Subject: Sealing robot on a floor rail, 300 a year

Hello,

We equip sealing lines in car body paint shops. Too many seams inside the bodies are still sealed by hand. We need a six-axis robot arm that travels on a floor rail beside the body and lays sealant, with its dosing equipment on the carriage. The control cabinet is ours. We will call off 300 a year.

The arm carries 20 kg, applicator included, with the centre of gravity up to 100 mm beyond an ISO 9409-1-50-4-M6 tool flange. The wrist centre must reach at least 2.8 m from the base's turning axis, and the base must turn 180° each way. The wrist, hoses included, has to go 500 mm deep through an opening of 350 by 250 mm. Repeatability: ±0.2 mm. Speeds: 1.5 m/s on the rail, and 175, 175, 180, 350, 360 and 600°/s from the base to the flange.

We need 5.8 m of working travel. The bay is 10.5 m long, and the equipment may fill a strip 1.8 m wide; the arm's own sweep does not count. The floor is up to 12 mm out of level and takes M16 anchors. No rigid section of rail may be longer than 3.5 m, because of the doors. Fitters stand on the rail when it is stopped, and spilt sealant is wiped off with solvent. We supply 400 V three-phase, and sealant at 250 bar.

Our aim is €95,000 a unit without the cabinet. Our customers compare offers line by line, so please spend money only where the work needs it.

We assume that you have what firms in this trade have: machining, gear cutting, grinding, fabrication and assembly in house, and suppliers for castings, forgings, mouldings, extrusions, sheet metal, rubber, heat treatment, coating, electronics and drives.

Regards,
Purchasing, sealing lines

# The design

**What a stretched arm asks of its joints**

1. **Load case.** The worst rest position is level and fully stretched. The tool hangs 200 mm from the J5 axis: 20 × 9.81 × 0.2 = 39 N m. With estimated masses (arm casting 45 kg, J3 motor 11, elbow 70, forearm 22, wrist 15), J2 holds 9.81 × (45×0.5 + 11×1.15 + 70×1.15 + 22×2.0 + 15×2.8 + 20×3.18) = 2.6 kN m.

2. **A plain serial arm, with the elbow kept close.** The links are 150, 1,150 and 1,830 mm, 3,130 mm in all. Two equal long links would carry the elbow 340 mm further out; the elbow and J3's motor alone would then add 81 × 9.81 × 0.34 = 0.27 kN m at J2. A balancer isn't needed, since on these masses J2's drive holds the load alone, and a parallel link would stand where the forearm folds past the lower arm.

3. **Drives.** Three motor sizes serve seven axes, which helps the price.

| Axis | At rest | Continuous / peak | Motor at full speed |
|---|---|---|---|
| Rail | – | 1.9 / 5.5 kN | 3,000 rpm |
| J1 | – | 1,960 / 4,900 N m | 3,710 |
| J2 | 2,600 N m | 3,090 / 7,800 | 4,700 |
| J3 | 820 | 1,350 / 3,900 | 4,830 |
| J4 | 39, wrist bent | 130 / 390 | 4,670 |
| J5 | 39 | 44 / 96 | 4,800 |
| J6 | – | 21 / 44 | 4,690 |

   The motors allow 5,000 rpm. J1 to J3 have cycloidal reducers with their own main bearings, and J4 to J6 have strain wave units. The reducers limit J1, J5 and J6, and the motors limit J2 and J3.

4. **Iron below the shoulder, aluminium beyond it.** Base and turret are ductile iron. The castings further out are A356-T6. In iron the lower arm would weigh 73 kg more and add 0.36 kN m at J2; with elbow, forearm and wrist in iron as well, the load would pass 3.09 kN m.

**Getting the wrist through the opening**

5. **The wrist motors sit behind the elbow.** A 130 mm motor on the J5 axis would reach 62 + 130 mm to one side. The hoses would then have to pass over the other side's cover, where their clamp reaches 169 mm: 361 mm in all, against an opening of 350. So three motors under a dome drive three coaxial members through 45° bevel gears. Inside the wrist, mitre gears and two toothed belts bring the motion to J5 and J6.

6. **Thin tubes carry the motion.** A 12 mm steel shaft 1.08 m long would whirl at about 1,240 rpm. Aluminium tubes of 56 and 48 mm with 1.5 mm walls whirl near 6,700. They float on feather keys, so the forearm's length and warmth don't reach the gears.

7. **The forearm is a ribbed tube, 116 mm outside and 98 inside.** J3's peak gives at most 3.9 kN m / 75,200 mm³ = 52 MPa. A crossed roller bearing good for 9 kN m in tilt carries it. The wrist shafts cross the J3 axis, so J3's motor sits outside, on the lower arm's head.

**Turning 180° each way with cables inside**

8. **Hollow J1 and a sliding stop.** The harness rises through a 78 mm sleeve. A fixed stop would take its own width out of the turn, so the turret's striker pushes a dog 44 mm to either side, and J1 stops about 2° past 180°.

**Nine metres of rail through a door**

9. **Rack drive.** A 50 mm ball screw 9 m long, clamped at both ends, whirls at about 170 rpm; with a 40 mm lead it would need 2,250. A rack has no such limit and comes in 1.8 m lengths.

10. **Three welded modules of 3,000 mm.** Two 100 × 100 × 10 tubes carry size 35 roller guides 620 mm apart. With the arm upright and swung sideways at J2's peak, its torque, its side force at shoulder height and half the moving weight put about 22 kN on one beam. Over 1 m between feet that gives about 60 MPa at the drilled guide seat. Dowelled splice plates join the modules; guides and racks bridge the joints. Welded tube costs less than machined beds.

11. **Ends of travel.** The moving mass, estimated at 1,000 kg, brings 1,125 J at 1.5 m/s, and the drive pushing over the 75 mm stroke adds 413 J. Two absorbers take 2,260 J. A safety switch trips 600 mm earlier.

12. **Floor and strip.** Hollow jack screws lift the feet by 8 mm or lower them by 13. The cable chain lies beside the rail, and the doser stands on the carriage's overhang above that side, so both share one strip. Five aluminium tread plates of 1,790 mm cover the rail, on folded bulkheads at most 480 mm apart; four of 1,888 mm would leave 1.42 m open, where a fitter can step through. A stainless drum covers the rail motor, as solvent would attack paint there.

13. **Sealant.** The 38 × 4 steel pipe sees 25 × 30 / (2 × 4) = 94 MPa at 250 bar. The conduit runs behind the lower arm and over a mast on the elbow, with loops for J1 to J4.

**Making, at 300 a year**

- Sand castings, cored and milled: base, turret, arm, elbow, gear case, dome, forearm, wrist. Die casting tools wouldn't pay at this number. Walls have draft, and machined faces have 3 mm of stock.
- Laser-cut and folded sheet: bulkheads, tread plates, brackets, shield, drum.
- Sawn tube and bar: rail, process frame, posts.
- Turned: adapters, hubs, cartridges, sleeves. Fits that must run true share a chucking where they can.
- Bought: motors, reducers, bevel gears, guides, racks, chain, doser, applicator.

**Assembly and service**

1. Lay and anchor the sleepers, set the frame on them and level it.
2. Fit guides, racks, absorbers, tread plates and chain.
3. Add the carriage and rail drive, and set the mesh with the jack screw.
4. Join turret, J1 reducer and base on the bench, and bolt them to the carriage.
5. Hang the lower arm with its reducer, then the elbow with gear case and wrist shafts.
6. Slide on drive tubes, forearm, pinions and wrist; fit belts and covers.
7. Lay the arm's harness and fit the connector panel. Add the process frame, doser, chain cables and hoses, then slide the drum over the rail motor, whose cables are already plugged in; close the dome.

The gear case, the wrist and the tilt housing each have two plugged ports for changing grease. The connector panel comes out for new backup cells.

**Check against the brief**

- 20 kg at 100 mm: not shown yet. J5 is tight, as the wrist's own weight adds to the 39 of 44 N m; J2's 2.6 of 3.09 kN m rests on estimated masses, without conduit and harness. Both sums must be redone with the model's masses.
- Tool flange: met.
- Reach 2.8 m: met, 3.13 m.
- Base ±180°: met at the joint; with the sealant conduit on, to be tested, as its loop from the doser is sized for the arm reaching along the rail; the length for a full turn must be worked out first. Toward the process equipment the controller must keep the arm clear.
- Opening: the straight wrist passes, about 270 by 156 mm over the hose clamp. With the hoses to the applicator it isn't shown: their bow has 80 by 94 mm left, and must be worked out from their bend radius and tested.
- Repeatability: to be tested, once the play of rack, gears and reducers is summed at full reach.
- Speeds: met singly by the motors' 5,000 rpm; with 20 kg at full stretch, to be tested, as the motors give their rated torque only up to 3,000 rpm. J2's motor then needs 2,600 / (161 × 0.8) = 20 N m at 4,700 rpm, where 7.5 kW gives 15: its short-time torque must cover that, or a larger motor is needed. As the wrist axes are coupled, J6 would miss by about 14°/s with equal pulleys when J4 and J5 run against it at full speed. Its front pulley has 30 teeth to the rear one's 32, so the motor turns at (5,000 + 60) × 30/32 + 58 = 4,802 rpm at most.
- Travel 5.8 m: met, 6.41 m between the switch's two trip points.
- Bay and strip: met, about 9.5 by 1.63 m with the absorbers pressed in and the conduit's loop.
- Floor 12 mm out of level: met, 21 mm of adjustment. M16 anchors: met.
- Sections under 3.5 m: met, 3.15 m over the feet.
- Standing on the rail: the tread plates leave only narrow gaps: 5 × 1,790 + 4 × 2 between them + 2 × 21 at the ends = 9,000 mm. Their strength and sag under a fitter, over 480 mm, are still to be calculated.
- Solvent: met at the stainless drum; painted parts, seals and the plastic chain to be tested.
- 400 V: met. 250 bar: pipe by calculation, 94 MPa against a yield of 235; couplings rated 315; hoses, doser and applicator have no rating named yet, and must be ordered for 250 bar and tested.
- €95,000: not costed; prices and hours must be added up before an offer. Shared motor sizes, welded tube and sand castings serve it.

Other weak spots: the elbow's cable loop reverses its bend near J3's upper end, so programs that fold the arm backward in every cycle shorten its life; the loop's route must change before release. For sideways load on J2's rear stop post, the bending of post and M12 stud is to be calculated, then tested.

design.py (build123d, millimetres) builds the pieces and their assembly, and ends with product, the parts list, where each made piece names the folder of its shop programs. Its other words: bodies: what moves as one, the first standing still; joins: how the copies of a body hold; joints: a tree, each at 0 in the pose drawn; stops: copies that meet at the end of a range; couples: gears, screws, belts and cables; followers: pushed along until they touch; cables: drawn only; order: each copy with the way it comes from, and how far; show: about six seconds of the product at work; stands: false if it is held, hung or bolted down; mounted: what a wall, door or bench holds; pushed: stays until it is moved on; yearly: how many are made in a year; spec: the ratings, loads, sizes and flows of such a product; drives: what moves each axis; tools: tool points with their payload; harnesses: wires and cables with their ends, holds and runs, cut to length. Part 1 of 6:

FILE: design.py
"""Long-reach six-axis sealing arm on a rack-driven floor rail."""

import math
from bisect import bisect
from collections import namedtuple
from contextlib import contextmanager
from functools import cache
from itertools import accumulate

from build123d import *


# ---------------------------------------------------------------- axes and pose
DECK = 345  # top of the carriage
J2_HIGH, J2_AHEAD, LOWER_ARM, FOREARM, FLANGE_AT = 680, 150, 1150, 1830, 100
LEAN, DROOP, WRIST_UP = 14, 26, 30  # lower arm from upright, forearm below level, tool from the forearm
DOME_TURN = 45  # the wrist motors' axes from the forearm's
DRAFT = 1.5
SLOPE = math.tan(math.radians(DRAFT))
STOCK = 3  # on the castings' machined faces
PLAY, WIDE_PLAY = 0.04, 0.14  # off a spigot's diameter: in a bored seat, and in a milled one
PRESS, BEARING_FIT, K5 = 0.03, 0.015, 0.01  # interference on a diameter; a ball bearing's seat is N7, and its shaft k5
SLIP = 0.02  # play of a bearing ring that slides home
PROUD = 0.5  # a hub past its shaft's end, so that the end washer clamps it
GASKET, GASKET_GAP = 1, 0.8  # free and squeezed
RUN = 0.08  # on the diameter of what turns inside a bought unit
LEAD_IN, BACKLASH, CUTTER_D = 0.8, 0.1, 19.05
SHEET, PLATE, THICK = 3.04, 6.35, 12.7

# ---------------------------------------------------------------- rail
RAIL_START, MODULE, MODULES = -1735, 3000, 3  # near end
RAIL_END = RAIL_START + MODULE * MODULES
MODULE_YS = [RAIL_START + MODULE * (k + 0.5) for k in range(MODULES)]
SLEEPER_YS = list(range(RAIL_START, RAIL_END + 1, 500))
FOOT_YS = SLEEPER_YS[::2]  # the modules meet on a pair of feet
LONG_SLEEPER_YS = [SLEEPER_YS[0], *SLEEPER_YS[1:12:2], SLEEPER_YS[12]]  # these reach under the chain
CROSS_YS, GUSSET_END = (-1280, -482, 518, 1280), MODULE / 2 - 30  # from a module's middle
TRACK_L, GUIDE_SCREWS, RACK_SCREWS, RACK_PINS = 1800, 40, 120, 600  # guides and racks bridge the modules' joints; pitches
TRACK_YS = list(range(RAIL_START + TRACK_L // 2, RAIL_END, TRACK_L))
SLEEPER_W, SLEEPER_H, SLEEPER_X, LONG_SLEEPER_X = 160, 50, 510, 1060
SLOT_W, TEE_W, TEE_Z = 18, 30, (20, 32)  # DIN 650, size 18
LEVEL_X, BUSH_D, BUSH_PITCH, BUSH_BORE, BUSH_H, BUSH_FOOT, BUSH_FLATS = 450, 30, 1.5, 17.5, 90, (60, 10), (24, 12)
CARRIAGE_T, RISER_H, BLOCK_H = 31.2, 56, 55
BEAM, BEAM_WALL, BEAM_X, SEAT_DEEP, SEAT_W = 100, 10, 300, 2, 38
GUIDE_X, GUIDE_W, GUIDE_H = 310, 34, 30
GUIDE_Z = DECK - CARRIAGE_T - RISER_H - BLOCK_H
BEAM_Z = GUIDE_Z + SEAT_DEEP - BEAM  # underside
INSIDE = BEAM_X - BEAM / 2
FOOT_L, FOOT_W, FOOT_T, GUSSET = 250, 150, 25.4, 60
CROSS_TUBE, CARRIER = (100, 50, 4), (50, 90, 8)  # wide, high, wall
RACK_Z, RACK_W, RACK_H, RACK_PITCH, PINION_TEETH = 245, 35, 30, 10, 30
RACK_MODULE = RACK_PITCH / math.pi
RACK_SHOULDER = (10, 1.5)  # wide, high
RACK_X = INSIDE - CARRIER[0] + RACK_SHOULDER[0]  # its back
PINION_X = RACK_X + RACK_W + RACK_MODULE * (PINION_TEETH / 2 - 1)
TREAD_Z, TREAD_L, TREAD_X, TREAD_T, TREAD_R, SKIRT = 303, 1790, (-272, 266), 4.76, 8, 45
TREAD_YS = [-819, 6349, 973, 2765, 4557]  # in the order of laying: both ends first
BULKHEAD_YS, BULKHEAD_LIP, BULKHEAD_LOW = (-885, -405, 0, 415, 825), 50, 170  # clear of the cross tubes, splices and lifting points
END_TOP, BUFFER_X, BUFFER_Z, BUFFER_D, BUFFER_L = 372, 235, DECK - 15.6, 44, 50
# Two shock absorbers at each end take 2260 J; the carriage brings 1540 J at full speed with the drive pushing.
ABSORBER_X, ABSORBER_D, ABSORBER_PITCH, ABSORBER_BODY, ABSORBER_OUT, ABSORBER_RING = 150, 45, 1.5, (-106, 39), 140, (58, 10)
CHAIN_X, CHAIN_W, CHAIN_H, CHAIN_R, CHAIN_PITCH, CHAIN_SIDE, CHAIN_LID = 845, 310, 75, 280, 100, 20, 8
CHAIN_BEND, CHAIN_LOW = -1095, (-1800, 3900)
TROUGH_W, TROUGH_H, TROUGH_L, TROUGH_YS = 400, 40, 2980, (-500, 2500)
CHAIN_Z = SLEEPER_H + SHEET + CHAIN_H / 2
EARTH_AT, EARTH_SEAT = (590, 120), 6  # on the carriage
LIFT_YS, CAM_YS, CAM_Z = (-990, 990, 15), (45, -1065), 185
CAM_L, CAM_FIX, SWITCH_GAP = 350, (-125, 125), 2  # two cams in line trip 600 before the absorbers; the brake alone needs 570

# ---------------------------------------------------------------- carriage
CARRIAGE_X, CARRIAGE_Y = 390, (-640, 470)
CARRIAGE = [(-CARRIAGE_X, -500, 10), (-300, -500, 20), (-300, CARRIAGE_Y[0], 10), (CARRIAGE_X, CARRIAGE_Y[0], 10), (CARRIAGE_X, -530, 20), (630, -530, 10),
            (630, 375, 10), (CARRIAGE_X, 375, 20), (CARRIAGE_X, CARRIAGE_Y[1], 10), (-CARRIAGE_X, CARRIAGE_Y[1], 10)]
BLOCK_YS, BLOCK_W, BLOCK_L, RISER_Y = (-330, 30, 390), 70, 124, (-400, 460)
DRIVE_Y, DRIVE_HIGH, DRIVE_FACE, PINION_HOLE, MESH_TRAVEL = -515, 145, 105, 106, 29  # the pinion drops in beside the rack
GEARBOX_W, MESH_SET = 140, 1.5  # the gearbox shifts so far each way to set the backlash
SCREW_BLOCK, SCREW_BLOCK_AXIS, JACK_L, FELT_TEETH = (76, 20, 25), 8, 25, 22
FELT_X = RACK_X + RACK_W + RACK_MODULE * (FELT_TEETH / 2 - 1)
DRUM_D, DRUM_X, DRUM_HIGH, DRUM_T, DRUM_RIM, SADDLE_W, SADDLE_X = 305, (-295, 195), 200, 1.52, 3, 210, (-288, 130)
BAR_D, BAR_L = 30, 240
POINTER_W, POINTER_L, POINTER_Y, SWITCH_Y = 45, 172, -55, 425
TUBE, TUBE_WALL, POST_FOOT = 70, 8, 130
POST_AT, PROP_AT, POST_TOP, BOOM_END, ARM_END = (400, -330), (560, 300), 905, 1100, 1020
SHELF_Z = CHAIN_Z + 2 * CHAIN_R + CHAIN_H / 2  # underside
SHIELD_Y, SHIELD_Z, SHIELD_LIP, SHIELD_X = (-520, 215), (972, 1205), 70, 560
PIPE_D, PIPE_WALL, PIPE_R, PIPE_Z = 38, 4, 60, POST_TOP - 40
REGULATOR_AT, REGULATOR = (430, -450), (90, 110)
FEED_PIPE = [(0, 0, 0), (0, 0, 384), (660, 0, 384), (660, 0, 704), (660, 560, 704), (660, 560, 544)]
INLET_PIPE = [(0, 0, 0), (424, 0, 0), (424, 260, 0)]
PORT_D, PORT_PITCH, PORT_L, PIPE_SEAT, INLET_CLIP_X = 48, 2, 22, 26, 605  # ISO 9974 ports for ISO 8434-1 couplings 38 S
TRAVEL = (RAIL_START + ABSORBER_OUT - CARRIAGE_Y[0], RAIL_END - ABSORBER_OUT - CARRIAGE_Y[1])

# ---------------------------------------------------------------- base and turret, from the deck
BASE_R, BASE_FOOT_R, BASE_H, BASE_ROOM, BASE_DECK = 203, 226, 270, 187, (140, 165)
BASE_BOLTS, LUGS, LUG_R, LUG_H = [(352, 372), (428, 304)], (360, 306), 46, 34
BOX_X, BOX_W, BOX_H, WINDOW = 290, 270, 156, (226, 112)  # connector box
TURRET_R, TURRET_Z, GEAR_ROOM, RELIEF = 238, (275, 372), 338, (186, 222, 346)
PAD_Z, J1_MOTOR_WAY = 380, -35
J1_MODULE, J1_TEETH, J1_GEAR_Z, J1_HUB = 2.5, (30, 106), (303, 327), 100
J1_CENTRES = J1_MODULE * sum(J1_TEETH) / 2
SLEEVE_D, SLEEVE_BORE, SLEEVE_TOP, SEAL = 90, 78, 372, (110, 12, 340)
UPRIGHT_Y, BARREL_R, RECESS_R, J2_WALL = (-10, 125), 160, 136, (55, 85)
STOP_AT, STOP_R, STOP_END = (-222, 405), 38, 205
LEAD_AT = (-100, 412)
MARK_AT, MARK_SIZE, MARK_Y = (-185, 840), (44, 46), (95, 123)  # J2's zero mark, on the barrel
# The hard stops of J1 to J3 stand about 2 degrees beyond the controller's ranges.
DOG_X, DOG_T, DOG_W, DOG_Z, DOG_PIN_Z, DOG_TRAVEL, HORN_TOP = 208, 19.05, 26, (225, 272), 236, 44, 247
STRIKER_R, STRIKER_W, STRIKER_H, STRIKER_FOOT = (207, 221, 236), 44, 25, 12
REAR_STOP_AT, REAR_STOP_D, REAR_STOP_Z = (73, 140), 40, (365, 547)
STOP_PAD = (30, 11)
TRUNK_D, BRANCH_D = 26, 20  # the arm's harness through J1, and in its sleeve from there to the elbow

# ---------------------------------------------------------------- lower arm: x along it, y to the rear, z along J2
ARM_MID, ARM_WALL, HUB_R, HUB_Z, HEAD_R, HEAD_Z, J3_WALL = 185, 14, 186, (160, 200), 140, (111, 208), (140, 163)
ARM_ROWS = [(x, y0, y1, z0, z1, n, ARM_MID) for x, y0, y1, z0, z1, n in [
    (-228, -84, 70, 168, 246, 4), (-170, -128, 120, 166, 256, 5), (-90, -164, 162, 166, 262, 5), (0, -177, 177, 166, 264, 5),
    (90, -158, 164, 166, 264, 5), (180, -116, 136, 165, 262, 5), (280, -92, 120, 150, 259, 5), (420, -78, 106, 138, 252, 5),
    (600, -72, 96, 126, 240, 5), (800, -72, 98, 118, 224, 5), (950, -76, 122, 116, 212, 5), (1060, -84, 112, 117, 202, 5), (1150, -84, 100, 118, 200, 5)]]
CORE_HOLES, CORE_HOLE_D = ((500, 247), (860, 219)), 60  # x and the skin's z there
J3_RANGE, OVERRUN = (-155, 135), 2  # from straight
J3_LUG_X, J3_LUG_Y, J3_LUG_Z, J3_PAD_Z = (146, 168), 58, (70, 112), 100  # on the elbow's collar

# ---------------------------------------------------------------- elbow and forearm: x along the forearm, y up, z along J3
BALL_R, BALL_WALL, J3_FACE, COLLAR_R, COLLAR_X, COLLAR_BORE = 172, 12, 80, 102.5, 170, 124
DOME_AT, DOME_L, DOME_WALL, DOME_MOUTH = 70, 270, 5, 151
FLUTES, FLUTE_AT, FLUTE_W, FLUTE_R, FLUTE_WALL = range(-150, 151, 30), 62, 14, 160, 4
DOME_SEAT_AT, DOME_SEAT_D, DOME_SEAT_SINK = 60, 14.5, 55  # a spot face in each flute's floor; it runs out in the drafted wall
MAST_AT, MAST_L, MAST_D = (-10, 176, -25), 335, 25
ADAPTER_T, APEXES, MOTOR_FACE, CASE_R, CASE_BORE, CASE_RECESS, CASE_FLANGE = 12, (145, 25, -95), 92, 42, 68, 80, 112
J4_BEARING_X, TAIL_BEARING_X = 100, -187
TUBE_R, TUBE_BORE, TUBE_X, ROOT_R, ROOT_T, TIP_R, TIP_T = 58, 98, (215, 1425), 88, 16, 78, 12
RIB_R, RIB_W, RIB_END, CLAMP_X, CLAMP_SEAT, STRAP_X, HOSE_D = 82, 16, 820, 290, 80, 900, 45
J4_RING_BORE, J4_RING_PILOT, J4_RING_W, J4_RING_SUNK = 130, 174, 25.4, 2  # crossed roller ring
J4_FLANGE, J4_CUP_D, J4_CUP_L, HUB_FLOOR, HUB_BORE = (126, 15), 84, 44, 6, 41  # strain wave unit and the hub over it
J5_TUBE_D, J5_TUBE_WALL, SHAFT_D = 25, 4, 12
J5_DRIVE_D, J6_DRIVE_D, DRIVE_WALL, BOND_GAP = 56, 48, 1.5, 0.1
COUPLING_L, COUPLING_SPIGOT, FLOAT = 25, 12, 1

# ---------------------------------------------------------------- wrist, from its centre
CARRIER_T, BELT_CENTRES, WRIST_R, WRIST_Z, FORK_Z, FORK_X = 6, 295, 58, 66, 46, -145
WRIST_BACK = TUBE_X[1] + CARRIER_T - FOREARM
SEAT_Z, SEAT_BORE, SEAT_FLANGE, COVER_H, COVER_WALL = 56, 70, 93, 25, 4
PULLEY_TEETH, J6_FRONT_TEETH, BELT_PITCH, BELT_Z = 32, 30, 5, (70, 82)  # HTD 5M
GEAR_BACK, TUBE_GEAR_BACK, CROSS_KEYS, CROSS_END = 36, 52, (26, 70.5), 79
TILT_R, TILT_Z, NOSE_R, NOSE_X, J6_FACE = 40, (-43, 32), 42, 58, 86
FLANGE_D, FLANGE_PILOT, ADAPTER_D, ADAPTER_BORE, ADAPTER_L = 63, 31.5, 68, 61, 46  # ISO 9409-1-50-4-M6

# ---------------------------------------------------------------- standard and bought parts
PITCH = {3: 0.5, 4: 0.7, 5: 0.8, 6: 1, 8: 1.25, 10: 1.5, 12: 1.75, 16: 2, 20: 2.5}
CLEAR = {3: 3.4, 4: 4.5, 5: 5.5, 6: 6.6, 8: 9, 10: 11, 12: 13.5, 16: 17.5, 20: 22}
HEAD = {3: 5.5, 4: 7, 5: 8.5, 6: 10, 8: 13, 10: 16, 12: 18, 16: 24, 20: 30}
HEX_KEY = {3: 2.5, 4: 3, 5: 4, 6: 5, 8: 6, 10: 8, 12: 10, 16: 14, 20: 17}
WASHERS = {6: (6.4, 12, 1.6), 8: (8.4, 16, 1.6), 10: (10.5, 20, 2)}  # ISO 7089, 300 HV
BEARINGS = {"6001": (12, 17.1, 28, 8), "6005": (25, 32, 47, 12), "6008": (40, 49, 68, 15), "6801": (12, 14.9, 21, 5), "6808": (40, 44, 52, 7)}  # bore, inner ring, outside, width; all sealed
PIN_WAIST, PIN_TIP = 0.4, 0.7  # the corners of a diamond pin's rhombus, in diameters from its axis
Key = namedtuple("Key", "wide high long deep")  # DIN 6885; deep: its seat in the shaft
SMALL_KEY, FLAT_KEY = Key(4, 4, 10, 2.5), Key(5, 3, 10, 1.9)
FEATHERS = {SHAFT_D: SMALL_KEY._replace(long=20), J5_TUBE_D: FLAT_KEY._replace(long=20)}
Snap = namedtuple("Snap", "groove rim t")  # flat wire snap rings without lugs, by their shaft or bore
SNAP_RINGS = {12: Snap(11.4, 15, 1), 25: Snap(24.2, 28.8, 1.2), 38: Snap(37, 41.6, 1.5), 21: Snap(21.6, 18.1, 1), 47: Snap(48.2, 43.6, 1.5)}
SHIM, NEEDLE_W, SEAL_W = 0.5, 16, 7  # DIN 988 shims, picked to set the backlash
Servo = namedtuple("Servo", "frame flange stator brake encoder pilot circle screw shaft reach shoulder key tip")
BIG = Servo(176, 18, 165, 220, 272, 114.3, 200, 12, 35, 79, 9, Key(10, 8, 50, 5), 10)
MIDDLE = Servo(130, 12, 120, 165, 200, 110, 145, 8, 24, 55, 9, Key(8, 7, 32, 4), 8)
SMALL = Servo(80, 8, 78, 108, 130, 70, 90, 5, 16, 33, 6, Key(5, 5, 18, 3), 5)
# Cycloidal reducers, from the carrier's face: spigot, carrier, case and flange diameters; the flange's two faces; length
Cycloid = namedtuple("Cycloid", "spigot carrier case flange faces long")
J1_UNIT = Cycloid(130, 260, 284, 348, (90, 110), 115)
J2_UNIT = Cycloid(BIG.pilot, 262, 284, 370, (55, 75), 125)
J3_UNIT = Cycloid(MIDDLE.pilot, 204, 224, 280, (42, 60), 94)
J1_RATIO, J2_RATIO, J3_RATIO, J4_RATIO, J5_RATIO, J6_RATIO, RAIL_RATIO = 36, 161, 161, 80, 80, 50, 10
Bevel = namedtuple("Bevel", "module teeth cone face")
ANGULAR, LARGE_MITRE, SMALL_MITRE = Bevel(2.5, 24, DOME_TURN / 2, 14), Bevel(2, 28, 45, 9), Bevel(2, 18, 45, 8)
ANGULAR_Z = (MOTOR_FACE - SMALL.reach - PROUD, MOTOR_FACE - SMALL.shoulder)  # an angular gear's faces, from the apex

# ---------------------------------------------------------------- frames and features
X, Y, Z, HERE, CUT = Vector(1, 0, 0), Vector(0, 1, 0), Vector(0, 0, 1), Location(), Mode.SUBTRACT
FLIP = Rot(180, 0, 0)


def frame(origin, z, x=None):
    """A frame at origin with that z, and its x toward x."""
    z = Vector(z).normalized()
    x = Vector(x) if x is not None else Y if abs(z.X) > 0.9 else X
    return Plane(origin, x - z * x.dot(z), z).location


def up(z, x=0, y=0):
    return Pos(x, y, z)


def down(z, x=0, y=0):
    return Pos(x, y, z) * FLIP


def spot(at, *point):
    return (at * Pos(*point)).position


def way(at, direction=Z):
    return spot(at, *direction) - at.position


def polar(r, angle):
    return r * math.cos(math.radians(angle)), r * math.sin(math.radians(angle))


def ring(d, count, start=0):
    return [polar(d / 2, start + 360 * k / count) for k in range(count)]


def corners(w, h, x=0, y=0, r=None):
    return [(x + i * w / 2, y + j * h / 2, *([r] if r else [])) for i, j in ((-1, -1), (1, -1), (1, 1), (-1, 1))]


def spaced(long, pitch, shift=0):
    """Places at an even pitch along a length, from its middle."""
    return [pitch * (k + 0.5) + shift - long / 2 for k in range(long // pitch)]


def outline(points):
    """A sketch through the points; a third number rounds that corner."""
    with BuildSketch() as sketch:
        Polygon(*(p[:2] for p in points), align=None)
        for p in points:
            if len(p) > 2:
                fillet(sketch.vertices().sort_by_distance((*p[:2], 0))[0], p[2])
    return sketch.sketch


def oblong(long, wide, x=0):
    with BuildSketch() as sketch:
        with Locations((x, 0)):
            SlotOverall(long, wide)
    return sketch.sketch


def prism(shape, z0, z1, at=HERE, mode=Mode.ADD, taper=0):
    sketch = outline(shape) if isinstance(shape, list) else shape
    if taper:
        face = sketch.face()
        face = face if face.normal_at().Z * (z1 - z0) > 0 else -face
        return add(at * Solid.extrude_taper(up(z0) * face, Z * (z1 - z0), taper), mode=mode)
    return extrude(at * up(z0) * sketch, z1 - z0, dir=way(at), mode=mode)


def turned(profile, at=HERE, mode=Mode.ADD):
    """Revolves points (radius, z) about the frame's z."""
    return revolve(at * (Plane.XZ * outline(profile)), Axis(at.position, way(at)), mode=mode)


def steps(z0, *lands, bore=0):
    """The profile of a stepped shaft from z0: (diameter, to z) for each land."""
    starts = [z0, *(z for _, z in lands)]
    return [(bore / 2, z0), *(p for (d, z), a in zip(lands, starts) for p in ((d / 2, a), (d / 2, z))), (bore / 2, starts[-1])]


def rod(d, z0, z1, at=HERE, mode=Mode.ADD, points=((0, 0),)):
    with Locations([at * Pos(x, y, (z0 + z1) / 2) for x, y in points]):
        Cylinder(d / 2, abs(z1 - z0), mode=mode)


def block(xs, ys, zs, at=HERE, mode=Mode.ADD):
    with Locations(at * Pos(*(sum(v) / 2 for v in (xs, ys, zs)))):
        Box(*(abs(b - a) for a, b in (xs, ys, zs)), mode=mode)


def box_tube(w, h, wall, z0, z1, at=HERE):
    prism(corners(w, h, r=wall + 1), z0, z1, at)
    prism(corners(w - 2 * wall, h - 2 * wall, r=1), z0, z1, at, CUT)


def key_at(d, key, z):
    """The floor of a key's seat in a shaft along z, toward +x."""
    return frame((d / 2 - key.deep, 0, z), X, Z)


def keyed(d, key, z, at=HERE, mode=Mode.ADD):
    prism(oblong(key.long, key.wide), 0, key.high, at * key_at(d, key, z), mode)


def keyway_top(d, key):
    return d / 2 - key.deep + key.high + 0.3


def keyway(d, key, z0, z1):
    block((0, keyway_top(d, key)), (-key.wide / 2, key.wide / 2), (z0, z1), mode=CUT)


def angle_section(a, b, t, r):
    """A bent angle with its outer corner at the origin and legs a along x and b along y (either may be negative)."""
    u, v = math.copysign(t, a), math.copysign(t, b)
    return [(0, 0, r + t), (a, 0), (a, v), (u, v, r), (u, b), (0, b)]


# A set of like holes goes down from z = 0 of its frame; sink is the height of a counterbore or spot face above that.
Holes = namedtuple("Holes", "kind at points d depth sink seat pitch through", defaults=(0, 0, 0, True))


def drilled(at, points, d, depth):
    return Holes("drill", at, points, d, depth)


def clear(at, points, m, depth, sink=0):
    return Holes("clear", at, points, m, depth, sink, HEAD[m] + (1 if m < 8 else 2))


def tapped(at, points, m, depth, through=False, sink=0, seat=0, pitch=0):
    return Holes("tap", at, points, m, depth, sink, seat, pitch or PITCH[m], through)


def reamed(at, points, d, depth, through=False):
    return Holes("ream", at, points, d, depth, through=through)


def pilot(h):
    """The diameter and depth of the drilled hole."""
    if h.kind == "tap":
        return round(h.d - h.pitch + 0.01, 1), h.depth + (0 if h.through else 3 * h.pitch)
    if h.kind == "ream":
        return h.d - (0.2 if h.d < 13 else 0.5), h.depth
    return CLEAR[h.d] if h.kind == "clear" else h.d, h.depth


def cut_holes(*sets):
    tools = []
    for h in sets:
        d, depth = pilot(h)
        top = h.d if h.kind in ("tap", "ream") else d
        lands = [(d, -h.depth)] * (depth > h.depth) + [(top, 0)] + [(h.seat, h.sink)] * (h.sink > 0)
        tool = Solid.revolve((Plane.XZ * outline(steps(-depth, *lands))).face(), 360, Axis.Z)
        tools += [h.at * Pos(*p) * tool for p in h.points]
    add(tools, mode=CUT)


# What a cutter takes from a casting, above z = 0 of the frame: a round face (no metal within inside), a cored bore, a pocket from the solid, or a flat.
Cut = namedtuple("Cut", "kind at size high inside name lead", defaults=[False])


def face(name, at, d, inside=0, high=STOCK):
    return Cut("face", at, d, high, inside, name)


def bore(name, at, d, high, lead=True):
    return Cut("bore", at, d, high, 0, name, lead)


def pocket(name, at, d, high, inside=0, lead=True):
    return Cut("pocket", at, d, high, inside, name, lead)


def flat(name, at, w, h, high=STOCK):
    return Cut("flat", at, (w, h), high, 0, name)


def machine(*cuts):
    for c in cuts:
        if c.kind == "flat":
            prism(corners(*c.size, r=CUTTER_D / 2), 0, c.high + 1, c.at, CUT)
        elif c.lead:
            r = c.size / 2
            turned([(0, 0), (r, 0), (r, c.high - LEAD_IN), (r + LEAD_IN + 0.5, c.high + 0.5), (0, c.high + 0.5)], c.at, CUT)
        else:
            rod(c.size, 0, c.high + 1, c.at, CUT)


# A ring groove from z upward, in a shaft or inside a bore; d is its floor.
Groove = namedtuple("Groove", "d z wide inside", defaults=[False])


def snap_groove(d, z):
    """For the snap ring that stands on z."""
    snap = SNAP_RINGS[d]
    return Groove(snap.groove, z - 0.05, snap.t + 0.1, snap.groove > d)


def cut_grooves(*grooves):
    for g in grooves:
        turned(steps(g.z, (g.d if g.inside else g.d + 4, g.z + g.wide), bore=0 if g.inside else g.d), mode=CUT)


def crown(at, slope=SLOPE, reach=600):
    """Leaves stock over a face that stands square to the parting, with draft both ways along the frame's x."""
    prism([(0, 0), (reach, -reach * slope), (reach, reach), (-reach, reach), (-reach, -reach * slope)], -reach, reach, at * Rot(90, 0, 0), CUT)


def involute_half(r, pitch_r, module, backlash):
    """Half the angle that a 20 degree tooth spans at radius r."""
    base = pitch_r * math.cos(math.radians(20))
    rolled = [math.tan(a) - a for a in (math.radians(20), math.acos(min(base / r, 1)))]
    return (math.pi * module / 2 - backlash) / (2 * pitch_r) + rolled[0] - rolled[1]


def spur(module, teeth):
    """A spur gear's sketch with a tooth on +x."""
    r = module * teeth / 2
    flank = [(v, math.degrees(involute_half(v, r, module, BACKLASH))) for v in (r + module * k for k in (-1.25, -0.8, 0.1, 1))]
    flank[0] = (flank[0][0], flank[0][1] + math.degrees(0.06 * module / r))
    edges = []
    for k in range(teeth):
        left, right = ([polar(v, 360 * k / teeth + side * a) for v, a in flank[::-side]] for side in (-1, 1))
        edges += [Edge.make_line(*left[:2]), Edge.make_three_point_arc(*left[1:]), Edge.make_three_point_arc(left[3], polar(flank[3][0], 360 * k / teeth), right[0]),
                  Edge.make_three_point_arc(*right[:3]), Edge.make_line(*right[2:]), Edge.make_line(right[3], polar(flank[0][0], 360 * (k + 1) / teeth - flank[0][1]))]
    return Face(Wire(edges))


# ---------------------------------------------------------------- lofted bodies
def section(x, y0, y1, z0, z1, n, mid, slope, side):
    """The outline across X at x: y0 to y1 wide at height mid, z0 to z1 high. n: 2 an ellipse, 3 full, 6 nearly square; (above, below) if they differ. Both halves lean in from mid by slope, the draft."""
    y, half, edges = (y0 + y1) / 2, (y1 - y0) / 2, []
    for high, power in zip((z1 - mid, z0 - mid), n if isinstance(n, tuple) else (n, n)):
        if abs(high) < 1e-6:
            edges.append(Edge.make_line((x, y1, mid), (x, y0, mid)))
            continue
        lean = min(slope * abs(high), 0.6 * half)
        turns = [k * math.pi / 400 for k in range(401)]
        rise = [abs(math.sin(t)) ** (2 / power) if 0 < k < 400 else 0 for k, t in enumerate(turns)]
        fine = [Vector(x, y + (half - lean * r) * math.copysign(abs(math.cos(t)) ** (2 / power), math.cos(t)), mid + high * r) for t, r in zip(turns, rise)]
        run = [0, *accumulate((b - a).length for a, b in zip(fine, fine[1:]))]
        spots = [(bisect(run, s := run[-1] * k / 12) - 1, s) for k in range(1, 12)]
        points = [fine[0], *(fine[i] + (fine[i + 1] - fine[i]) * ((s - run[i]) / (run[i + 1] - run[i])) for i, s in spots), fine[-1]]
        ways = [Vector(0, -lean, way * high).normalized() * (run[-1] / 12) for way in (1, -1)]
        edges.append(Edge.make_spline(points, ways, parameters=list(range(13)), scale=False))
    return Wire([edges[side < 0], Edge.make_line((x, y0, mid), (x, y1, mid))] if side else edges)


def rounded(s, depth, how):
    """Rows that close the end s over depth: a "dome", a barrel about "y" or "z" (which narrows at its tip, for draft), or "flat" with an edge of that radius."""
    x, y0, y1, z0, z1, n, mid = s
    y, out = (y0 + y1) / 2, []
    for f in (0.12, 0.2, 0.3, 0.4, 0.5, 0.6, 0.7, 0.8, 0.87, 0.93, 0.97, 0.99, 1):
        fy, fz = {"dome": (f, f), "y": (1, f), "z": (f, 1 - (1 - f) ** 4 * 1.3), "flat": (1, 1)}[how]
        edge = abs(depth) * (1 - f) * (how == "flat")
        out.append((x + depth * (1 - math.sqrt(1 - f * f)), y + (y0 - y) * fy + edge, y + (y1 - y) * fy - edge, mid + (z0 - mid) * fz + edge, mid + (z1 - mid) * fz - edge, n, mid))
    return out


def even(rows):
    """Rows at even steps, on curves that pass through the given ones and never overshoot them: a loft through uneven sections bulges."""
    flat = [(*r[:5], *(r[5] if isinstance(r[5], tuple) else (r[5], r[5])), r[6]) for r in rows]
    steps = [math.hypot(b[0] - a[0], max(abs(v - u) for u, v in zip(a[1:5], b[1:5]))) for a, b in zip(flat, flat[1:])]
    rates = [[(v - u) / h for u, v in zip(a, b)] for a, b, h in zip(flat, flat[1:], steps)]
    slopes = [rates[0], *([2 * p * q / (p + q) if p * q > 0 else 0 for p, q in zip(a, b)] for a, b in zip(rates, rates[1:])), rates[-1]]
    out, count = [], min(max(round(sum(steps) / 15), 20), 40)
    for i in range(count):
        s, k = i * sum(steps) / (count - 1), 0
        while k < len(steps) - 1 and s > steps[k]:
            s, k = s - steps[k], k + 1
        t, h = s / steps[k], steps[k]
        r = [(1 + 2 * t) * (1 - t) ** 2 * a + t * (1 - t) ** 2 * h * p + t * t * (3 - 2 * t) * b + t * t * (t - 1) * h * q for a, b, p, q in zip(flat[k], flat[k + 1], slopes[k], slopes[k + 1])]
        out.append((*r[:5], (r[5], r[6]), r[7]))
    return out


def laid(rows, wall, start, end, past):
    rows = [(*r[:5], r[5] if len(r) > 5 else 2.5, r[6] if len(r) > 6 else (r[3] + r[4]) / 2) for r in rows]
    if wall:
        slope = lambda k, i: (rows[min(k + 1, len(rows) - 1)][i] - rows[max(k - 1, 0)][i]) / (rows[min(k + 1, len(rows) - 1)][0] - rows[max(k - 1, 0)][0])
        rows = [(r[0], *(r[i] + wall * math.hypot(1, slope(k, i)) * (1 if i % 2 else -1) for i in range(1, 5)), *r[5:]) for k, r in enumerate(rows)]
    for way, how in ((1, start), (-1, end)):
        first, rest = (rows[0], rows[1:]) if way > 0 else (rows[-1], rows[-2::-1])
        first = (first[0] + way * (wall if how else -past * bool(wall)), *first[1:])
        rows = ((rounded(first, way * max(how[0] - wall, 1), how[1]) if how else [first]) + rest)[::way]
    return even(rows)


def body(rows, wall=0.0, start=None, end=None, side=0, past=1.0, draft=1.5, at=Plane.XY):
    """A smooth solid along X through rows (x, y0, y1, z0, z1, n, mid); n and mid may be left off; mid = z0 (a flat bottom) is for solid bodies with square or dome ends only.
    start, end: (depth, "dome", "y", "z" or "flat") closes that end inside the first or last x, round or with an edge radius, and the next row lies further in than depth; None cuts it square and leaves it open.
    With wall: the room inside, which runs past an open end. side: 1 or -1 gives only what lies above or below mid; a room then reaches 1 past it, so that a half shell is the one less the other. at: where X, Y and Z lie."""
    rows = [(*r[:6], r[6] - side * bool(wall)) for r in laid(rows, wall, start, end, past)]
    near = [(rows[max(k - 1, 0)], rows[min(k + 1, len(rows) - 1)]) for k in range(len(rows))]
    steep = [min(math.hypot(1, max(abs(b[1] - a[1]), abs(b[2] - a[2])) / (b[0] - a[0])), 4) for a, b in near]
    return Solid.make_loft([at * section(*r, math.tan(math.radians(draft)) * s, side) for r, s in zip(rows, steep)])


# ================================================================ rail
SPLICE_BOLT_YS, SPLICE_PIN_YS, SPLICE_HIGH = (-34, 34), (-55, -14, 14, 55), 31
TROUGH_FIX = [(side * 172, 50) for side in (-1, 1)]
SLEEPER_RELIEF = [(38, 0), (34, 4)]  # underneath, so that it stands on its edges
SLEEPER_SECTION = [(side * y, z) for side in (1, -1) for y, z in [
    (TEE_W / 2, TEE_Z[0]), (TEE_W / 2, TEE_Z[1]), (SLOT_W / 2, TEE_Z[1]), (SLOT_W / 2, SLEEPER_H),
    (SLEEPER_W / 2 - 2, SLEEPER_H), (SLEEPER_W / 2, SLEEPER_H - 2), (SLEEPER_W / 2, 0), *SLEEPER_RELIEF][::side]]
SLEEPER_HOLES = [clear(up(30), [(-420, 45), (420, 45)], 16, 30, SLEEPER_H - 30)]
LONG_SLEEPER_HOLES = [*SLEEPER_HOLES, tapped(up(SLEEPER_H, CHAIN_X), TROUGH_FIX, 8, 18)]


def sleeper(far, holes):
    """T-slot bar, anchored to the floor."""
    with BuildPart() as part:  # an aluminium extrusion
        prism(SLEEPER_SECTION, -SLEEPER_X, far, frame((0, 0, 0), X))
        cut_holes(*holes)
    return part.part


@cache
def make_sleeper():
    return sleeper(SLEEPER_X, SLEEPER_HOLES)


@cache
def make_long_sleeper():
    return sleeper(LONG_SLEEPER_X, LONG_SLEEPER_HOLES)


def at_beam_ends(ys):
    return [(y - math.copysign(MODULE / 2, y), 0) for y in ys]


GUIDE_LINE = frame((BEAM_X - GUIDE_X, 0, BEAM - SEAT_DEEP), Z, Y)
GUIDE_SEAT = flat("guide seat", GUIDE_LINE * Pos(0, (SEAT_W - GUIDE_W) / 2), MODULE + 24, SEAT_W, SEAT_DEEP)  # its inner edge is the guide's datum
BEAM_INNER, BEAM_OUTER = (frame((side * BEAM / 2, 0, SPLICE_HIGH), X * side) for side in (1, -1))
BEAM_HOLES = [tapped(GUIDE_LINE, [(y, 0) for y in spaced(MODULE, GUIDE_SCREWS)], 8, BEAM_WALL, True),
              tapped(BEAM_INNER, at_beam_ends(SPLICE_BOLT_YS), 12, BEAM_WALL, True), reamed(BEAM_INNER, at_beam_ends(SPLICE_PIN_YS), 10, BEAM_WALL, True),
              tapped(BEAM_OUTER, [(y, 0) for y in LIFT_YS], 10, BEAM_WALL, True), tapped(BEAM_INNER, [(LIFT_YS[1], 0)], 10, BEAM_WALL, True),
              tapped(frame((-BEAM / 2, 0, CAM_Z - BEAM_Z - 4), -X), [(y + half + k, 0) for y in CAM_YS for half in spaced(2 * CAM_L, CAM_L) for k in CAM_FIX], 6, BEAM_WALL, True)]


@cache
def make_beam():
    with BuildPart() as part:
        box_tube(BEAM, BEAM, BEAM_WALL, -MODULE / 2, MODULE / 2, frame((0, 0, BEAM / 2), Y))
        machine(GUIDE_SEAT)
        cut_holes(*BEAM_HOLES)
    return part.part


@cache
def make_cross_tube():
    with BuildPart() as part:
        box_tube(*CROSS_TUBE, -INSIDE, INSIDE)
    return part.part


RACK_BOLTS = clear(up(RACK_H - 9, 15), [(0, y) for y in spaced(TRACK_L, RACK_SCREWS)], 8, RACK_H - 9, 9)
RACK_DOWELS = reamed(up(RACK_H, 15), [(0, y) for y in spaced(TRACK_L, RACK_PINS, RACK_SCREWS / 2)], 8, RACK_H, True)
RACK_SEAT = flat("rack seat", frame((22, 0, 0), Z, Y), MODULE + 24, 44, RACK_SHOULDER[1])
RACK_CARRIER_HOLES = [tapped(up(0, 15), [(0, y) for y in spaced(MODULE, RACK_SCREWS)], 8, CARRIER[2], True),
                      reamed(up(0, 15), [(0, y) for y in spaced(MODULE, RACK_PINS, RACK_SCREWS / 2)], 8, CARRIER[2], True)]
CARRIER_AXIS = (CARRIER[0] / 2 - RACK_SHOULDER[0], 0, RACK_SHOULDER[1] - CARRIER[1] / 2)


@cache
def make_rack_carrier():
    """Seat and shoulder are milled after welding, parallel to the guides' seats."""
    with BuildPart() as part:
        box_tube(*CARRIER, -MODULE / 2, MODULE / 2, frame(CARRIER_AXIS, Y))
        machine(RACK_SEAT)
        cut_holes(*RACK_CARRIER_HOLES)
    return part.part


# A flat piece: outline, thickness, holes, and windows
Flat = namedtuple("Flat", "outline t holes windows", defaults=((), ()))


def plate(p):
    if isinstance(p.outline, list):
        prism(p.outline, 0, p.t)
    else:
        rod(p.outline, 0, p.t)
    for window in p.windows:
        prism(window, 0, p.t, mode=CUT)
    if p.holes:
        cut_holes(*p.holes)


FOOT = Flat(corners(FOOT_L, FOOT_W, LEVEL_X - INSIDE - FOOT_L / 2, r=4), FOOT_T, [tapped(up(FOOT_T), [(0, 0)], BUSH_D, FOOT_T, True, pitch=BUSH_PITCH)])


@cache
def make_foot():
    with BuildPart() as part:
        plate(FOOT)
    return part.part


FOOT_GUSSET = Flat([(14, 0), (GUSSET, 0), (GUSSET, 8), (8, GUSSET), (0, GUSSET), (0, 14)], PLATE)


@cache
def make_gusset():
    with BuildPart() as part:
        plate(FOOT_GUSSET)
    return part.part


SPLICE = Flat(corners(136, 40, r=4), THICK, [clear(up(THICK), [(y, 0) for y in SPLICE_BOLT_YS], 12, THICK), reamed(up(THICK), [(y, 0) for y in SPLICE_PIN_YS], 10, THICK, True)])


@cache
def make_splice_plate():
    with BuildPart() as part:
        plate(SPLICE)
    return part.part


END_OUTLINE = [(360, BEAM_Z), (360, GUIDE_Z + 4), (268, GUIDE_Z + 4), (200, 290), (200, END_TOP)]  # the guide blocks and the bumper bar pass it
END_VENTS = drilled(up(FOOT_T), [(side * BEAM_X, BEAM_Z + 2 * BEAM_WALL - BUFFER_Z) for side in (-1, 1)], 8.5, FOOT_T)  # they vent and drain the beams
END_PLATE = Flat([(side * x, z - BUFFER_Z, 8) for side in (1, -1) for x, z in END_OUTLINE[::side]], FOOT_T,
                 [drilled(up(FOOT_T), [(-ABSORBER_X, 0), (ABSORBER_X, 0)], ABSORBER_D + 2, FOOT_T), END_VENTS])


@cache
def make_end_plate():
    with BuildPart() as part:
        plate(END_PLATE)
    return part.part


CAM = Flat(corners(CAM_L, 24, r=2), THICK, [clear(up(6), [(x, 0) for x in CAM_FIX], 6, 6, THICK - 6)])


@cache
def make_limit_cam():
    with BuildPart() as part:
        plate(CAM)
    return part.part


BUSH = [(BUSH_BORE / 2, 0), (BUSH_FOOT[0] / 2 - 1, 0), (BUSH_FOOT[0] / 2, 1), (BUSH_FOOT[0] / 2, BUSH_FOOT[1] - 1), (BUSH_FOOT[0] / 2 - 1, BUSH_FOOT[1]),
        (BUSH_D / 2, BUSH_FOOT[1]), (BUSH_D / 2, BUSH_H - 1.5), (BUSH_D / 2 - 1.5, BUSH_H), (BUSH_BORE / 2, BUSH_H)]
BUSH_THREAD_FROM = 16


@cache
def make_levelling_bush():
    """Hollow jack screw: it stands on the sleeper and carries the foot on its thread."""
    with BuildPart() as part:
        turned(BUSH)
        for side in (-1, 1):
            block((-BUSH_D, BUSH_D), (side * BUSH_FLATS[0] / 2, side * BUSH_D), (BUSH_H - BUSH_FLATS[1], BUSH_H), mode=CUT)
    return part.part


BULKHEAD_T, BULKHEAD_R = PLATE, 8
BULKHEAD_H = TREAD_Z - TREAD_T - BULKHEAD_LOW
BULKHEAD_END = INSIDE - CARRIER[0]
BULKHEAD_HEEL = [(-INSIDE, 0), (-INSIDE, -50), (20 - INSIDE, -50), (70 - INSIDE, 0)]  # below the web, for a long weld on the beam
BULKHEAD_WINDOWS, BULKHEAD_WINDOW_D = [(150, 35)], 25
TREAD_XS, TREAD_FIX = (-220, 170), 32
BULKHEAD_HOLES = [tapped(up(0), [(x, TREAD_FIX) for x in TREAD_XS], 6, BULKHEAD_T, True)]


@cache
def make_bulkhead():
    """Stands between the near beam and the rack carrier, and carries a tread plate."""
    with BuildPart() as part:
        prism(angle_section(BULKHEAD_LIP, -BULKHEAD_H, BULKHEAD_T, BULKHEAD_R), -INSIDE, BULKHEAD_END, frame((0, 0, 0), X))
        web = frame((0, BULKHEAD_T, -BULKHEAD_H), -Y)
        prism(BULKHEAD_HEEL, 0, BULKHEAD_T, web)
        cut_holes(*BULKHEAD_HOLES, drilled(web * up(BULKHEAD_T), BULKHEAD_WINDOWS, BULKHEAD_WINDOW_D, BULKHEAD_T))
    return part.part


SHEET_R = 4
TREAD_BOLTS = clear(up(0), [(x, y + TREAD_FIX) for x in TREAD_XS for y in BULKHEAD_YS], 6, TREAD_T)


@cache
def make_tread_plate():
    with BuildPart() as part:
        prism(angle_section(TREAD_X[1] - TREAD_X[0], -SKIRT, TREAD_T, TREAD_R), -TREAD_L / 2, TREAD_L / 2, frame((TREAD_X[0], 0, 0), -Y))
        cut_holes(TREAD_BOLTS)
    return part.part


TROUGH_BOLTS = clear(up(SHEET), [(x, y + k - TROUGH_YS[0]) for k in SLEEPER_YS[1:6:2] for x, y in TROUGH_FIX], 8, SHEET)
CHAIN_FIX = [(side * (CHAIN_W - CHAIN_SIDE) / 2, 0) for side in (-1, 1)]
CHAIN_ANCHOR = clear(up(SHEET, 0, CHAIN_LOW[1] - 30 - TROUGH_YS[1]), CHAIN_FIX, 6, SHEET)


@cache
def make_trough():
    half, inner = TROUGH_W / 2, TROUGH_W / 2 - SHEET
    with BuildPart() as part:
        prism([(-half, TROUGH_H), (-half, 0, SHEET_R + SHEET), (half, 0, SHEET_R + SHEET), (half, TROUGH_H), (inner, TROUGH_H),
               (inner, SHEET, SHEET_R), (-inner, SHEET, SHEET_R), (-inner, TROUGH_H)], -TROUGH_L / 2, TROUGH_L / 2, frame((0, 0, 0), -Y))
        cut_holes(TROUGH_BOLTS, CHAIN_ANCHOR)
    return part.part


GUIDE_BOLTS = clear(up(GUIDE_H - 12), [(0, y) for y in spaced(TRACK_L, GUIDE_SCREWS)], 8, GUIDE_H - 12, 12)


def guide_section(gap=0):
    half = GUIDE_W / 2 + gap
    return [(side * x, z) for side in (1, -1) for x, z in [(half, 0), (half, 10), (half - 5, 15), (half - 5, 18), (half, 23), (half, GUIDE_H + gap)][::side]]


@cache
def make_guide():
    with BuildPart() as part:
        prism(guide_section(), -TRACK_L / 2, TRACK_L / 2, frame((0, 0, 0), -Y))
        cut_holes(GUIDE_BOLTS)
    return part.part


BLOCK_TAPS = tapped(up(BLOCK_H), corners(50, 50), 8, 14)  # ISO 12090-1, size 35


@cache
def make_guide_block():
    with BuildPart() as part:
        prism(corners(BLOCK_W, BLOCK_L, r=3), 7, BLOCK_H)
        prism(guide_section(RUN / 2), -BLOCK_L, BLOCK_L, frame((0, 0, 0), -Y), CUT)
        cut_holes(BLOCK_TAPS)
    return part.part


@cache
def make_rack():
    lean, root = math.tan(math.radians(20)), RACK_W - 2.25 * RACK_MODULE
    tip, foot = RACK_PITCH / 4 - RACK_MODULE * lean - 0.05, RACK_PITCH / 4 + 1.25 * RACK_MODULE * lean - 0.05
    teeth = [p for y in spaced(TRACK_L, RACK_PITCH) for p in ((root, y - foot), (RACK_W, y - tip), (RACK_W, y + tip), (root, y + foot))]
    with BuildPart() as part:
        prism([(0, -TRACK_L / 2), (root, -TRACK_L / 2), *teeth, (root, TRACK_L / 2), (0, TRACK_L / 2)], 0, RACK_H)
        cut_holes(RACK_BOLTS, RACK_DOWELS)
    return part.part


T_BOLT_L = 130


@cache
def make_t_bolt():
    with BuildPart() as part:
        prism(corners(TEE_W - 2, TEE_W - 2), -10, 0)
        turned([(0, 0), (8, 0), (8, T_BOLT_L - 1.5), (6.5, T_BOLT_L), (0, T_BOLT_L)])
    return part.part


def nut(d, flats, high):
    with BuildPart() as part:
        prism(ring(flats / math.cos(math.pi / 6), 6), 0, high)
        rod(d, 0, high, mode=CUT)
    return part.part


@cache
def make_anchor_nut():
    return nut(16, 24, 14.8)


@cache
def make_chain_nut():
    return nut(6, 10, 5.2)


@cache
def make_lock_nut():
    return nut(BUSH_D, 46, 15)


@cache
def make_buffer():
    with BuildPart() as part:
        turned([(0, -12), (5, -12), (5, 0), (BUFFER_D / 2, 0), (BUFFER_D / 2, BUFFER_L, 6), (0, BUFFER_L)])
    return part.part


@cache
def make_shock_absorber():
    with BuildPart() as part:
        turned(steps(ABSORBER_BODY[0], (ABSORBER_D, 0), ABSORBER_RING, (ABSORBER_D, ABSORBER_BODY[1]), (14, ABSORBER_OUT - 25), (35, ABSORBER_OUT)))
    return part.part


@cache
def make_absorber_nut():
    return nut(ABSORBER_D, 55, ABSORBER_RING[1])


@cache
def make_earth_stud():
    with BuildPart() as part:
        turned(steps(-12, (8, 0), (6, 20)))
        prism(ring(15, 6), 0, EARTH_SEAT)
        prism(ring(11.5, 6), EARTH_SEAT + 2, EARTH_SEAT + 7)
    return part.part


@cache
def make_lifting_point():
    with BuildPart() as part:
        turned([(0, -12), (5, -12), (5, 0), (20, 0), (20, 10), (30, 10), (30, 34, 10), (0, 34)])
    return part.part


CHAIN_BOLTS = clear(up(CHAIN_H / 2 - 60, 0, CHAIN_LOW[1] - 30), CHAIN_FIX, 6, CHAIN_H - 60, 60)
CHAIN_TOP = POST_AT[1] + TUBE / 2 - CHAIN_BEND  # length of the upper run
CHAIN_TOP_BOLTS = clear(down(CHAIN_R + 60 - CHAIN_H / 2, 0, CHAIN_TOP - TUBE / 2), CHAIN_FIX, 8, CHAIN_H - 60, 60)
TONGUE, COMB = 50, spaced(280, 40)  # strain relief comb at each end


def link_gaps(places):
    """The joints between an energy chain's links, round its section."""
    with BuildSketch() as gap:
        Rectangle(CHAIN_W + 10, CHAIN_H + 10)
        Rectangle(CHAIN_W - 8, CHAIN_H - 8, mode=CUT)
    extrude([at * gap.sketch.face() for at in places], 4, both=True, mode=CUT)


@cache
def make_chain_lower_run():
    with BuildPart() as part:
        prism(corners(CHAIN_W, CHAIN_H), *CHAIN_LOW, frame((0, 0, 0), Y))
        prism(corners(CHAIN_W - 2 * CHAIN_SIDE, CHAIN_H - 2 * CHAIN_LID), *CHAIN_LOW, frame((0, 0, 0), Y), CUT)
        link_gaps([frame((0, y, 0), Y) for y in range(CHAIN_LOW[0] + CHAIN_PITCH, CHAIN_LOW[1], CHAIN_PITCH)])
        for x in COMB:
            block((x - 10, x + 10), (CHAIN_LOW[1], CHAIN_LOW[1] + TONGUE), (CHAIN_LID - 3 - CHAIN_H / 2, -CHAIN_H / 4))
        cut_holes(CHAIN_BOLTS)
    return part.part

@cache
def make_chain_upper_run():
    """The run that travels with the carriage, and the bend down to the lower run, about the bend's centre."""
    with BuildPart() as part:
        for w, h, mode in ((CHAIN_W, CHAIN_H, Mode.ADD), (CHAIN_W - 2 * CHAIN_SIDE, CHAIN_H - 2 * CHAIN_LID, CUT)):
            prism(corners(w, h), 0, CHAIN_TOP, frame((0, 0, CHAIN_R), Y), mode)
            revolve(frame((0, 0, CHAIN_R), Y) * outline(corners(w, h)), Axis.X, 180, mode=mode)
        link_gaps([frame((0, y, CHAIN_R), Y) for y in range(CHAIN_PITCH, int(CHAIN_TOP), CHAIN_PITCH)] + [Rot(a, 0, 0) * frame((0, 0, CHAIN_R), Y) for a in range(2, 130, 20)])
        block((-CHAIN_W, CHAIN_W), (-2 * CHAIN_R, 1), (-2 * CHAIN_R, CHAIN_H / 2 + 0.5 - CHAIN_R), mode=CUT)
        for x in COMB:
            block((x - 10, x + 10), (CHAIN_TOP, CHAIN_TOP + TONGUE), (CHAIN_LID - 3 - CHAIN_H / 2, -CHAIN_H / 4), up(CHAIN_R))
        cut_holes(CHAIN_TOP_BOLTS)
    return part.part


# ================================================================ carriage
RISER_POINTS = [(x, y + k) for k in BLOCK_YS for x, y in BLOCK_TAPS.points]
CARRIAGE_BOLTS = clear(up(-12), [(side * GUIDE_X + x, y) for side in (-1, 1) for x, y in RISER_POINTS], 8, CARRIAGE_T - 12, 12)
GEARBOX_BOLTS = clear(up(14), corners(116, 116), 10, 14)
DRUM_FIX = [(x, SADDLE_W / 2 + 70) for x in (-260, -80, 100)]
POST_BOLTS = clear(up(THICK), corners(100, 100), 10, THICK)
REGULATOR_BOLTS = clear(up(20), [(-33, -33), (33, 33)], 8, 20, REGULATOR[1] - 20)
LUBRICATOR_AT = (-70, 400)
LUBRICATOR_BOLTS = clear(up(8), [(-35, -36), (35, -36)], 8, 8)
POINTER_FIX = [(-12, 0), (12, 0)]
POINTER_SEATS = [frame((-CARRIAGE_X, POINTER_Y, BUFFER_Z - DECK), -X, -Y), frame((CARRIAGE_X, SWITCH_Y, BUFFER_Z - DECK), X, Y)]
BAR_SEAT = frame((-BUFFER_X, CARRIAGE_Y[1], BUFFER_Z - DECK), Y)
BASE_DOWELS = [(0, -207), (0, 207)]
SCREW_BLOCK_HOLES = [clear(up(SCREW_BLOCK[2]), [(-28, 0), (28, 0)], 8, SCREW_BLOCK[2]), tapped(frame((0, -SCREW_BLOCK[1] / 2, SCREW_BLOCK_AXIS), -Y), [(0, 0)], 8, SCREW_BLOCK[1], True)]
JACK_SEAT = frame((PINION_X + GEARBOX_W / 2 + 14, DRIVE_Y, 0), Z, Y)
FELT_SEAT = frame((FELT_X, CARRIAGE_Y[0], BUFFER_Z - DECK), -Y)
INLET_CLIP_AT = (INLET_CLIP_X, REGULATOR_AT[1])
BASE_POINTS = [p for pattern in BASE_BOLTS for p in corners(*pattern)]
CARRIAGE_EYES = tapped(HERE, [(-350, -450), (-230, 430), (230, 430), (590, -505)], 10, CARRIAGE_T, True)  # for lifting eyes
CARRIAGE_DOWELS = reamed(HERE, BASE_DOWELS, 12, 15)
CARRIAGE_HOLES = [CARRIAGE_BOLTS, CARRIAGE_EYES, tapped(HERE, BASE_POINTS, 16, CARRIAGE_T, True), CARRIAGE_DOWELS,
                  tapped(Pos(PINION_X, DRIVE_Y), GEARBOX_BOLTS.points, 10, 20), tapped(Pos(0, DRIVE_Y), DRUM_FIX, 8, 16), tapped(HERE, [EARTH_AT, INLET_CLIP_AT], 8, 16),
                  *(tapped(at, SCREW_BLOCK_HOLES[0].points, 8, 17) for at in (JACK_SEAT, FELT_SEAT)),
                  *(tapped(Pos(*at), POST_BOLTS.points, 10, 20) for at in (POST_AT, PROP_AT)),
                  tapped(Pos(*REGULATOR_AT), REGULATOR_BOLTS.points, 8, 16), tapped(Pos(*LUBRICATOR_AT), LUBRICATOR_BOLTS.points, 8, 16),
                  *(tapped(at, POINTER_FIX, 6, 14) for at in POINTER_SEATS), tapped(BAR_SEAT, [(0, 0)], 12, 24)]


@cache
def make_carriage():
    with BuildPart() as part:
        prism(CARRIAGE, -CARRIAGE_T, 0)
        rod(PINION_HOLE, -CARRIAGE_T, 0, Pos(PINION_X + MESH_TRAVEL, DRIVE_Y), CUT)
        cut_holes(*CARRIAGE_HOLES)
    return part.part


RISER_HOLES = [clear(up(RISER_H), RISER_POINTS, 8, RISER_H)]


@cache
def make_riser():
    with BuildPart() as part:
        block((-BLOCK_W / 2, BLOCK_W / 2), RISER_Y, (0, RISER_H))
        cut_holes(*RISER_HOLES)
    return part.part


BAR_STUD = 20
BUMPER_BAR_HOLES = [tapped(up(BAR_L), [(0, 0)], 10, 16), tapped(down(0), [(0, 0)], 12, 24)]


@cache
def make_bumper_bar():
    with BuildPart() as part:
        rod(BAR_D, 0, BAR_L)
        cut_holes(*BUMPER_BAR_HOLES)
    return part.part


@cache
def make_bumper_stud():
    with BuildPart() as part:
        rod(12, -2 * BAR_STUD, 0)
    return part.part


SWITCH_AT, SWITCH_NOSE = (0, CAM_Z - BUFFER_Z), CARRIAGE_X - BEAM_X - BEAM / 2 - CAM.t - SWITCH_GAP
POINTER = Flat(corners(POINTER_W, POINTER_L, 0, 14 - POINTER_L / 2, 4), PLATE, [clear(up(PLATE), POINTER_FIX, 6, PLATE), tapped(up(PLATE), [SWITCH_AT], 12, PLATE, True, pitch=1)])


@cache
def make_switch_finger():
    with BuildPart() as part:
        plate(POINTER)
    return part.part


@cache
def make_limit_switch():
    with BuildPart() as part:
        rod(12, -SWITCH_NOSE, 36)
        prism(ring(19.6, 6), PLATE, PLATE + 4)
    return part.part


GEARBOX_IN = frame((-DRIVE_FACE, 0, DRIVE_HIGH), X, Z)  # the motor's seat
GEARBOX_TAPS = tapped(GEARBOX_IN * FLIP, ring(MIDDLE.circle, 4, 45), MIDDLE.screw, 16, True)
PINION_Z, PINION_BORE, PINION_KEY = RACK_Z + 3 - DECK, 32, Key(10, 8, 28, 5)
PINION_TAP = tapped(down(PINION_Z + PROUD), [(0, 0)], 8, 20)


@cache
def make_rail_gearbox():
    with BuildPart() as part:
        prism(corners(GEARBOX_W, GEARBOX_W, r=10), 0, 14)
        for p in GEARBOX_BOLTS.points:
            prism(oblong(CLEAR[10] + 2 * MESH_SET, CLEAR[10]), 0, 14, Pos(*p), CUT)
        prism(corners(96, 96, r=14), 14, DRIVE_HIGH + 55)
        rod(90, 16, DRIVE_FACE, GEARBOX_IN)
        prism(corners(MIDDLE.frame, MIDDLE.frame, r=10), 0, 16, GEARBOX_IN)
        turned(steps(0, (MIDDLE.pilot, 7), (44 + RUN, 60), (54, 80 + RUN)), GEARBOX_IN, CUT)
        turned(steps(0, (40 + RUN, 80), (66, 118 + RUN)), mode=CUT)
        cut_holes(GEARBOX_TAPS)
    return part.part


@cache
def make_rail_gearbox_input():
    with BuildPart() as part:
        turned(steps(MIDDLE.shoulder, (44, 60 + RUN), (53, 80)))
        rod(MIDDLE.shaft, 0, MIDDLE.reach + 1, mode=CUT)
        keyway(MIDDLE.shaft, MIDDLE.key, 0, MIDDLE.reach)
    return part.part


@cache
def make_rail_gearbox_output():
    with BuildPart() as part:
        turned(steps(PINION_Z + PROUD, (PINION_BORE, PINION_Z + RACK_H), (40, 80 + RUN), (65, 118)))
        keyed(PINION_BORE, PINION_KEY, PINION_Z + RACK_H / 2)
        cut_holes(PINION_TAP)
    return part.part


@cache
def make_rail_pinion():
    with BuildPart() as part:
        extrude(spur(RACK_MODULE, PINION_TEETH), RACK_H, dir=Z)
        rod(PINION_BORE, 0, RACK_H, mode=CUT)
        keyway(PINION_BORE, PINION_KEY, 0, RACK_H)
    return part.part


@cache
def make_screw_block():
    """One takes the jack screw that sets the pinion's mesh, and one the felt wheel's axle."""
    with BuildPart() as part:
        prism(corners(*SCREW_BLOCK[:2]), 0, SCREW_BLOCK[2])
        cut_holes(*SCREW_BLOCK_HOLES)
    return part.part


@cache
def make_set_screw():
    with BuildPart() as part:
        turned([(0, -JACK_L), (3.4, -JACK_L), (4, 0.6 - JACK_L), (4, 0), (0, 0)])
        prism(ring(4.6, 6), -3, 0, mode=CUT)
    return part.part


FELT_DROP = BUFFER_Z - SCREW_BLOCK[1] / 2 - DECK - PINION_Z  # from its block to the wheel's underside


@cache
def make_felt_wheel():
    with BuildPart() as part:
        extrude(spur(RACK_MODULE, FELT_TEETH), RACK_H, dir=Z)
        rod(12 + RUN, 0, RACK_H, mode=CUT)
    return part.part


@cache
def make_felt_wheel_axle():
    with BuildPart() as part:
        turned(steps(-STUD, (8, 0), (16, FELT_DROP - RACK_H - RUN), (12, FELT_DROP + RUN), (20, FELT_DROP + 2)))
        rod(3, -STUD, FELT_DROP - 10, mode=CUT)
        rod(2, -6, 6, frame((0, 0, FELT_DROP - RACK_H / 2), X), CUT)
    return part.part


DRUM_L = DRUM_X[1] - DRUM_X[0]
LID_HOLES = drilled(up(SHEET), ring(60, 2), 5.5, SHEET)  # for clamping; the rating plate covers them
DRUM_LID = Flat(DRUM_D + 2 * DRUM_RIM, SHEET, [LID_HOLES])
BACK_HOLES = LID_HOLES._replace(points=ring(200, 2))  # for clamping
DRUM_BACK = Flat(DRUM_LID.outline, SHEET, [BACK_HOLES], [corners(140, 254, 0, 2, 6)])  # window


@cache
def make_drum_shell():
    with BuildPart() as part:
        turned(steps(0, (DRUM_D, DRUM_L), bore=DRUM_D - 2 * DRUM_T))
    return part.part


@cache
def make_drum_lid():
    with BuildPart() as part:
        plate(DRUM_LID)
    return part.part


@cache
def make_drum_back():
    with BuildPart() as part:
        plate(DRUM_BACK)
    return part.part


RATING_PLATE = Flat(corners(105, 105, r=3), 0.91)


@cache
def make_rating_plate():
    with BuildPart() as part:
        plate(RATING_PLATE)
    return part.part


SADDLE_L = SADDLE_X[1] - SADDLE_X[0]
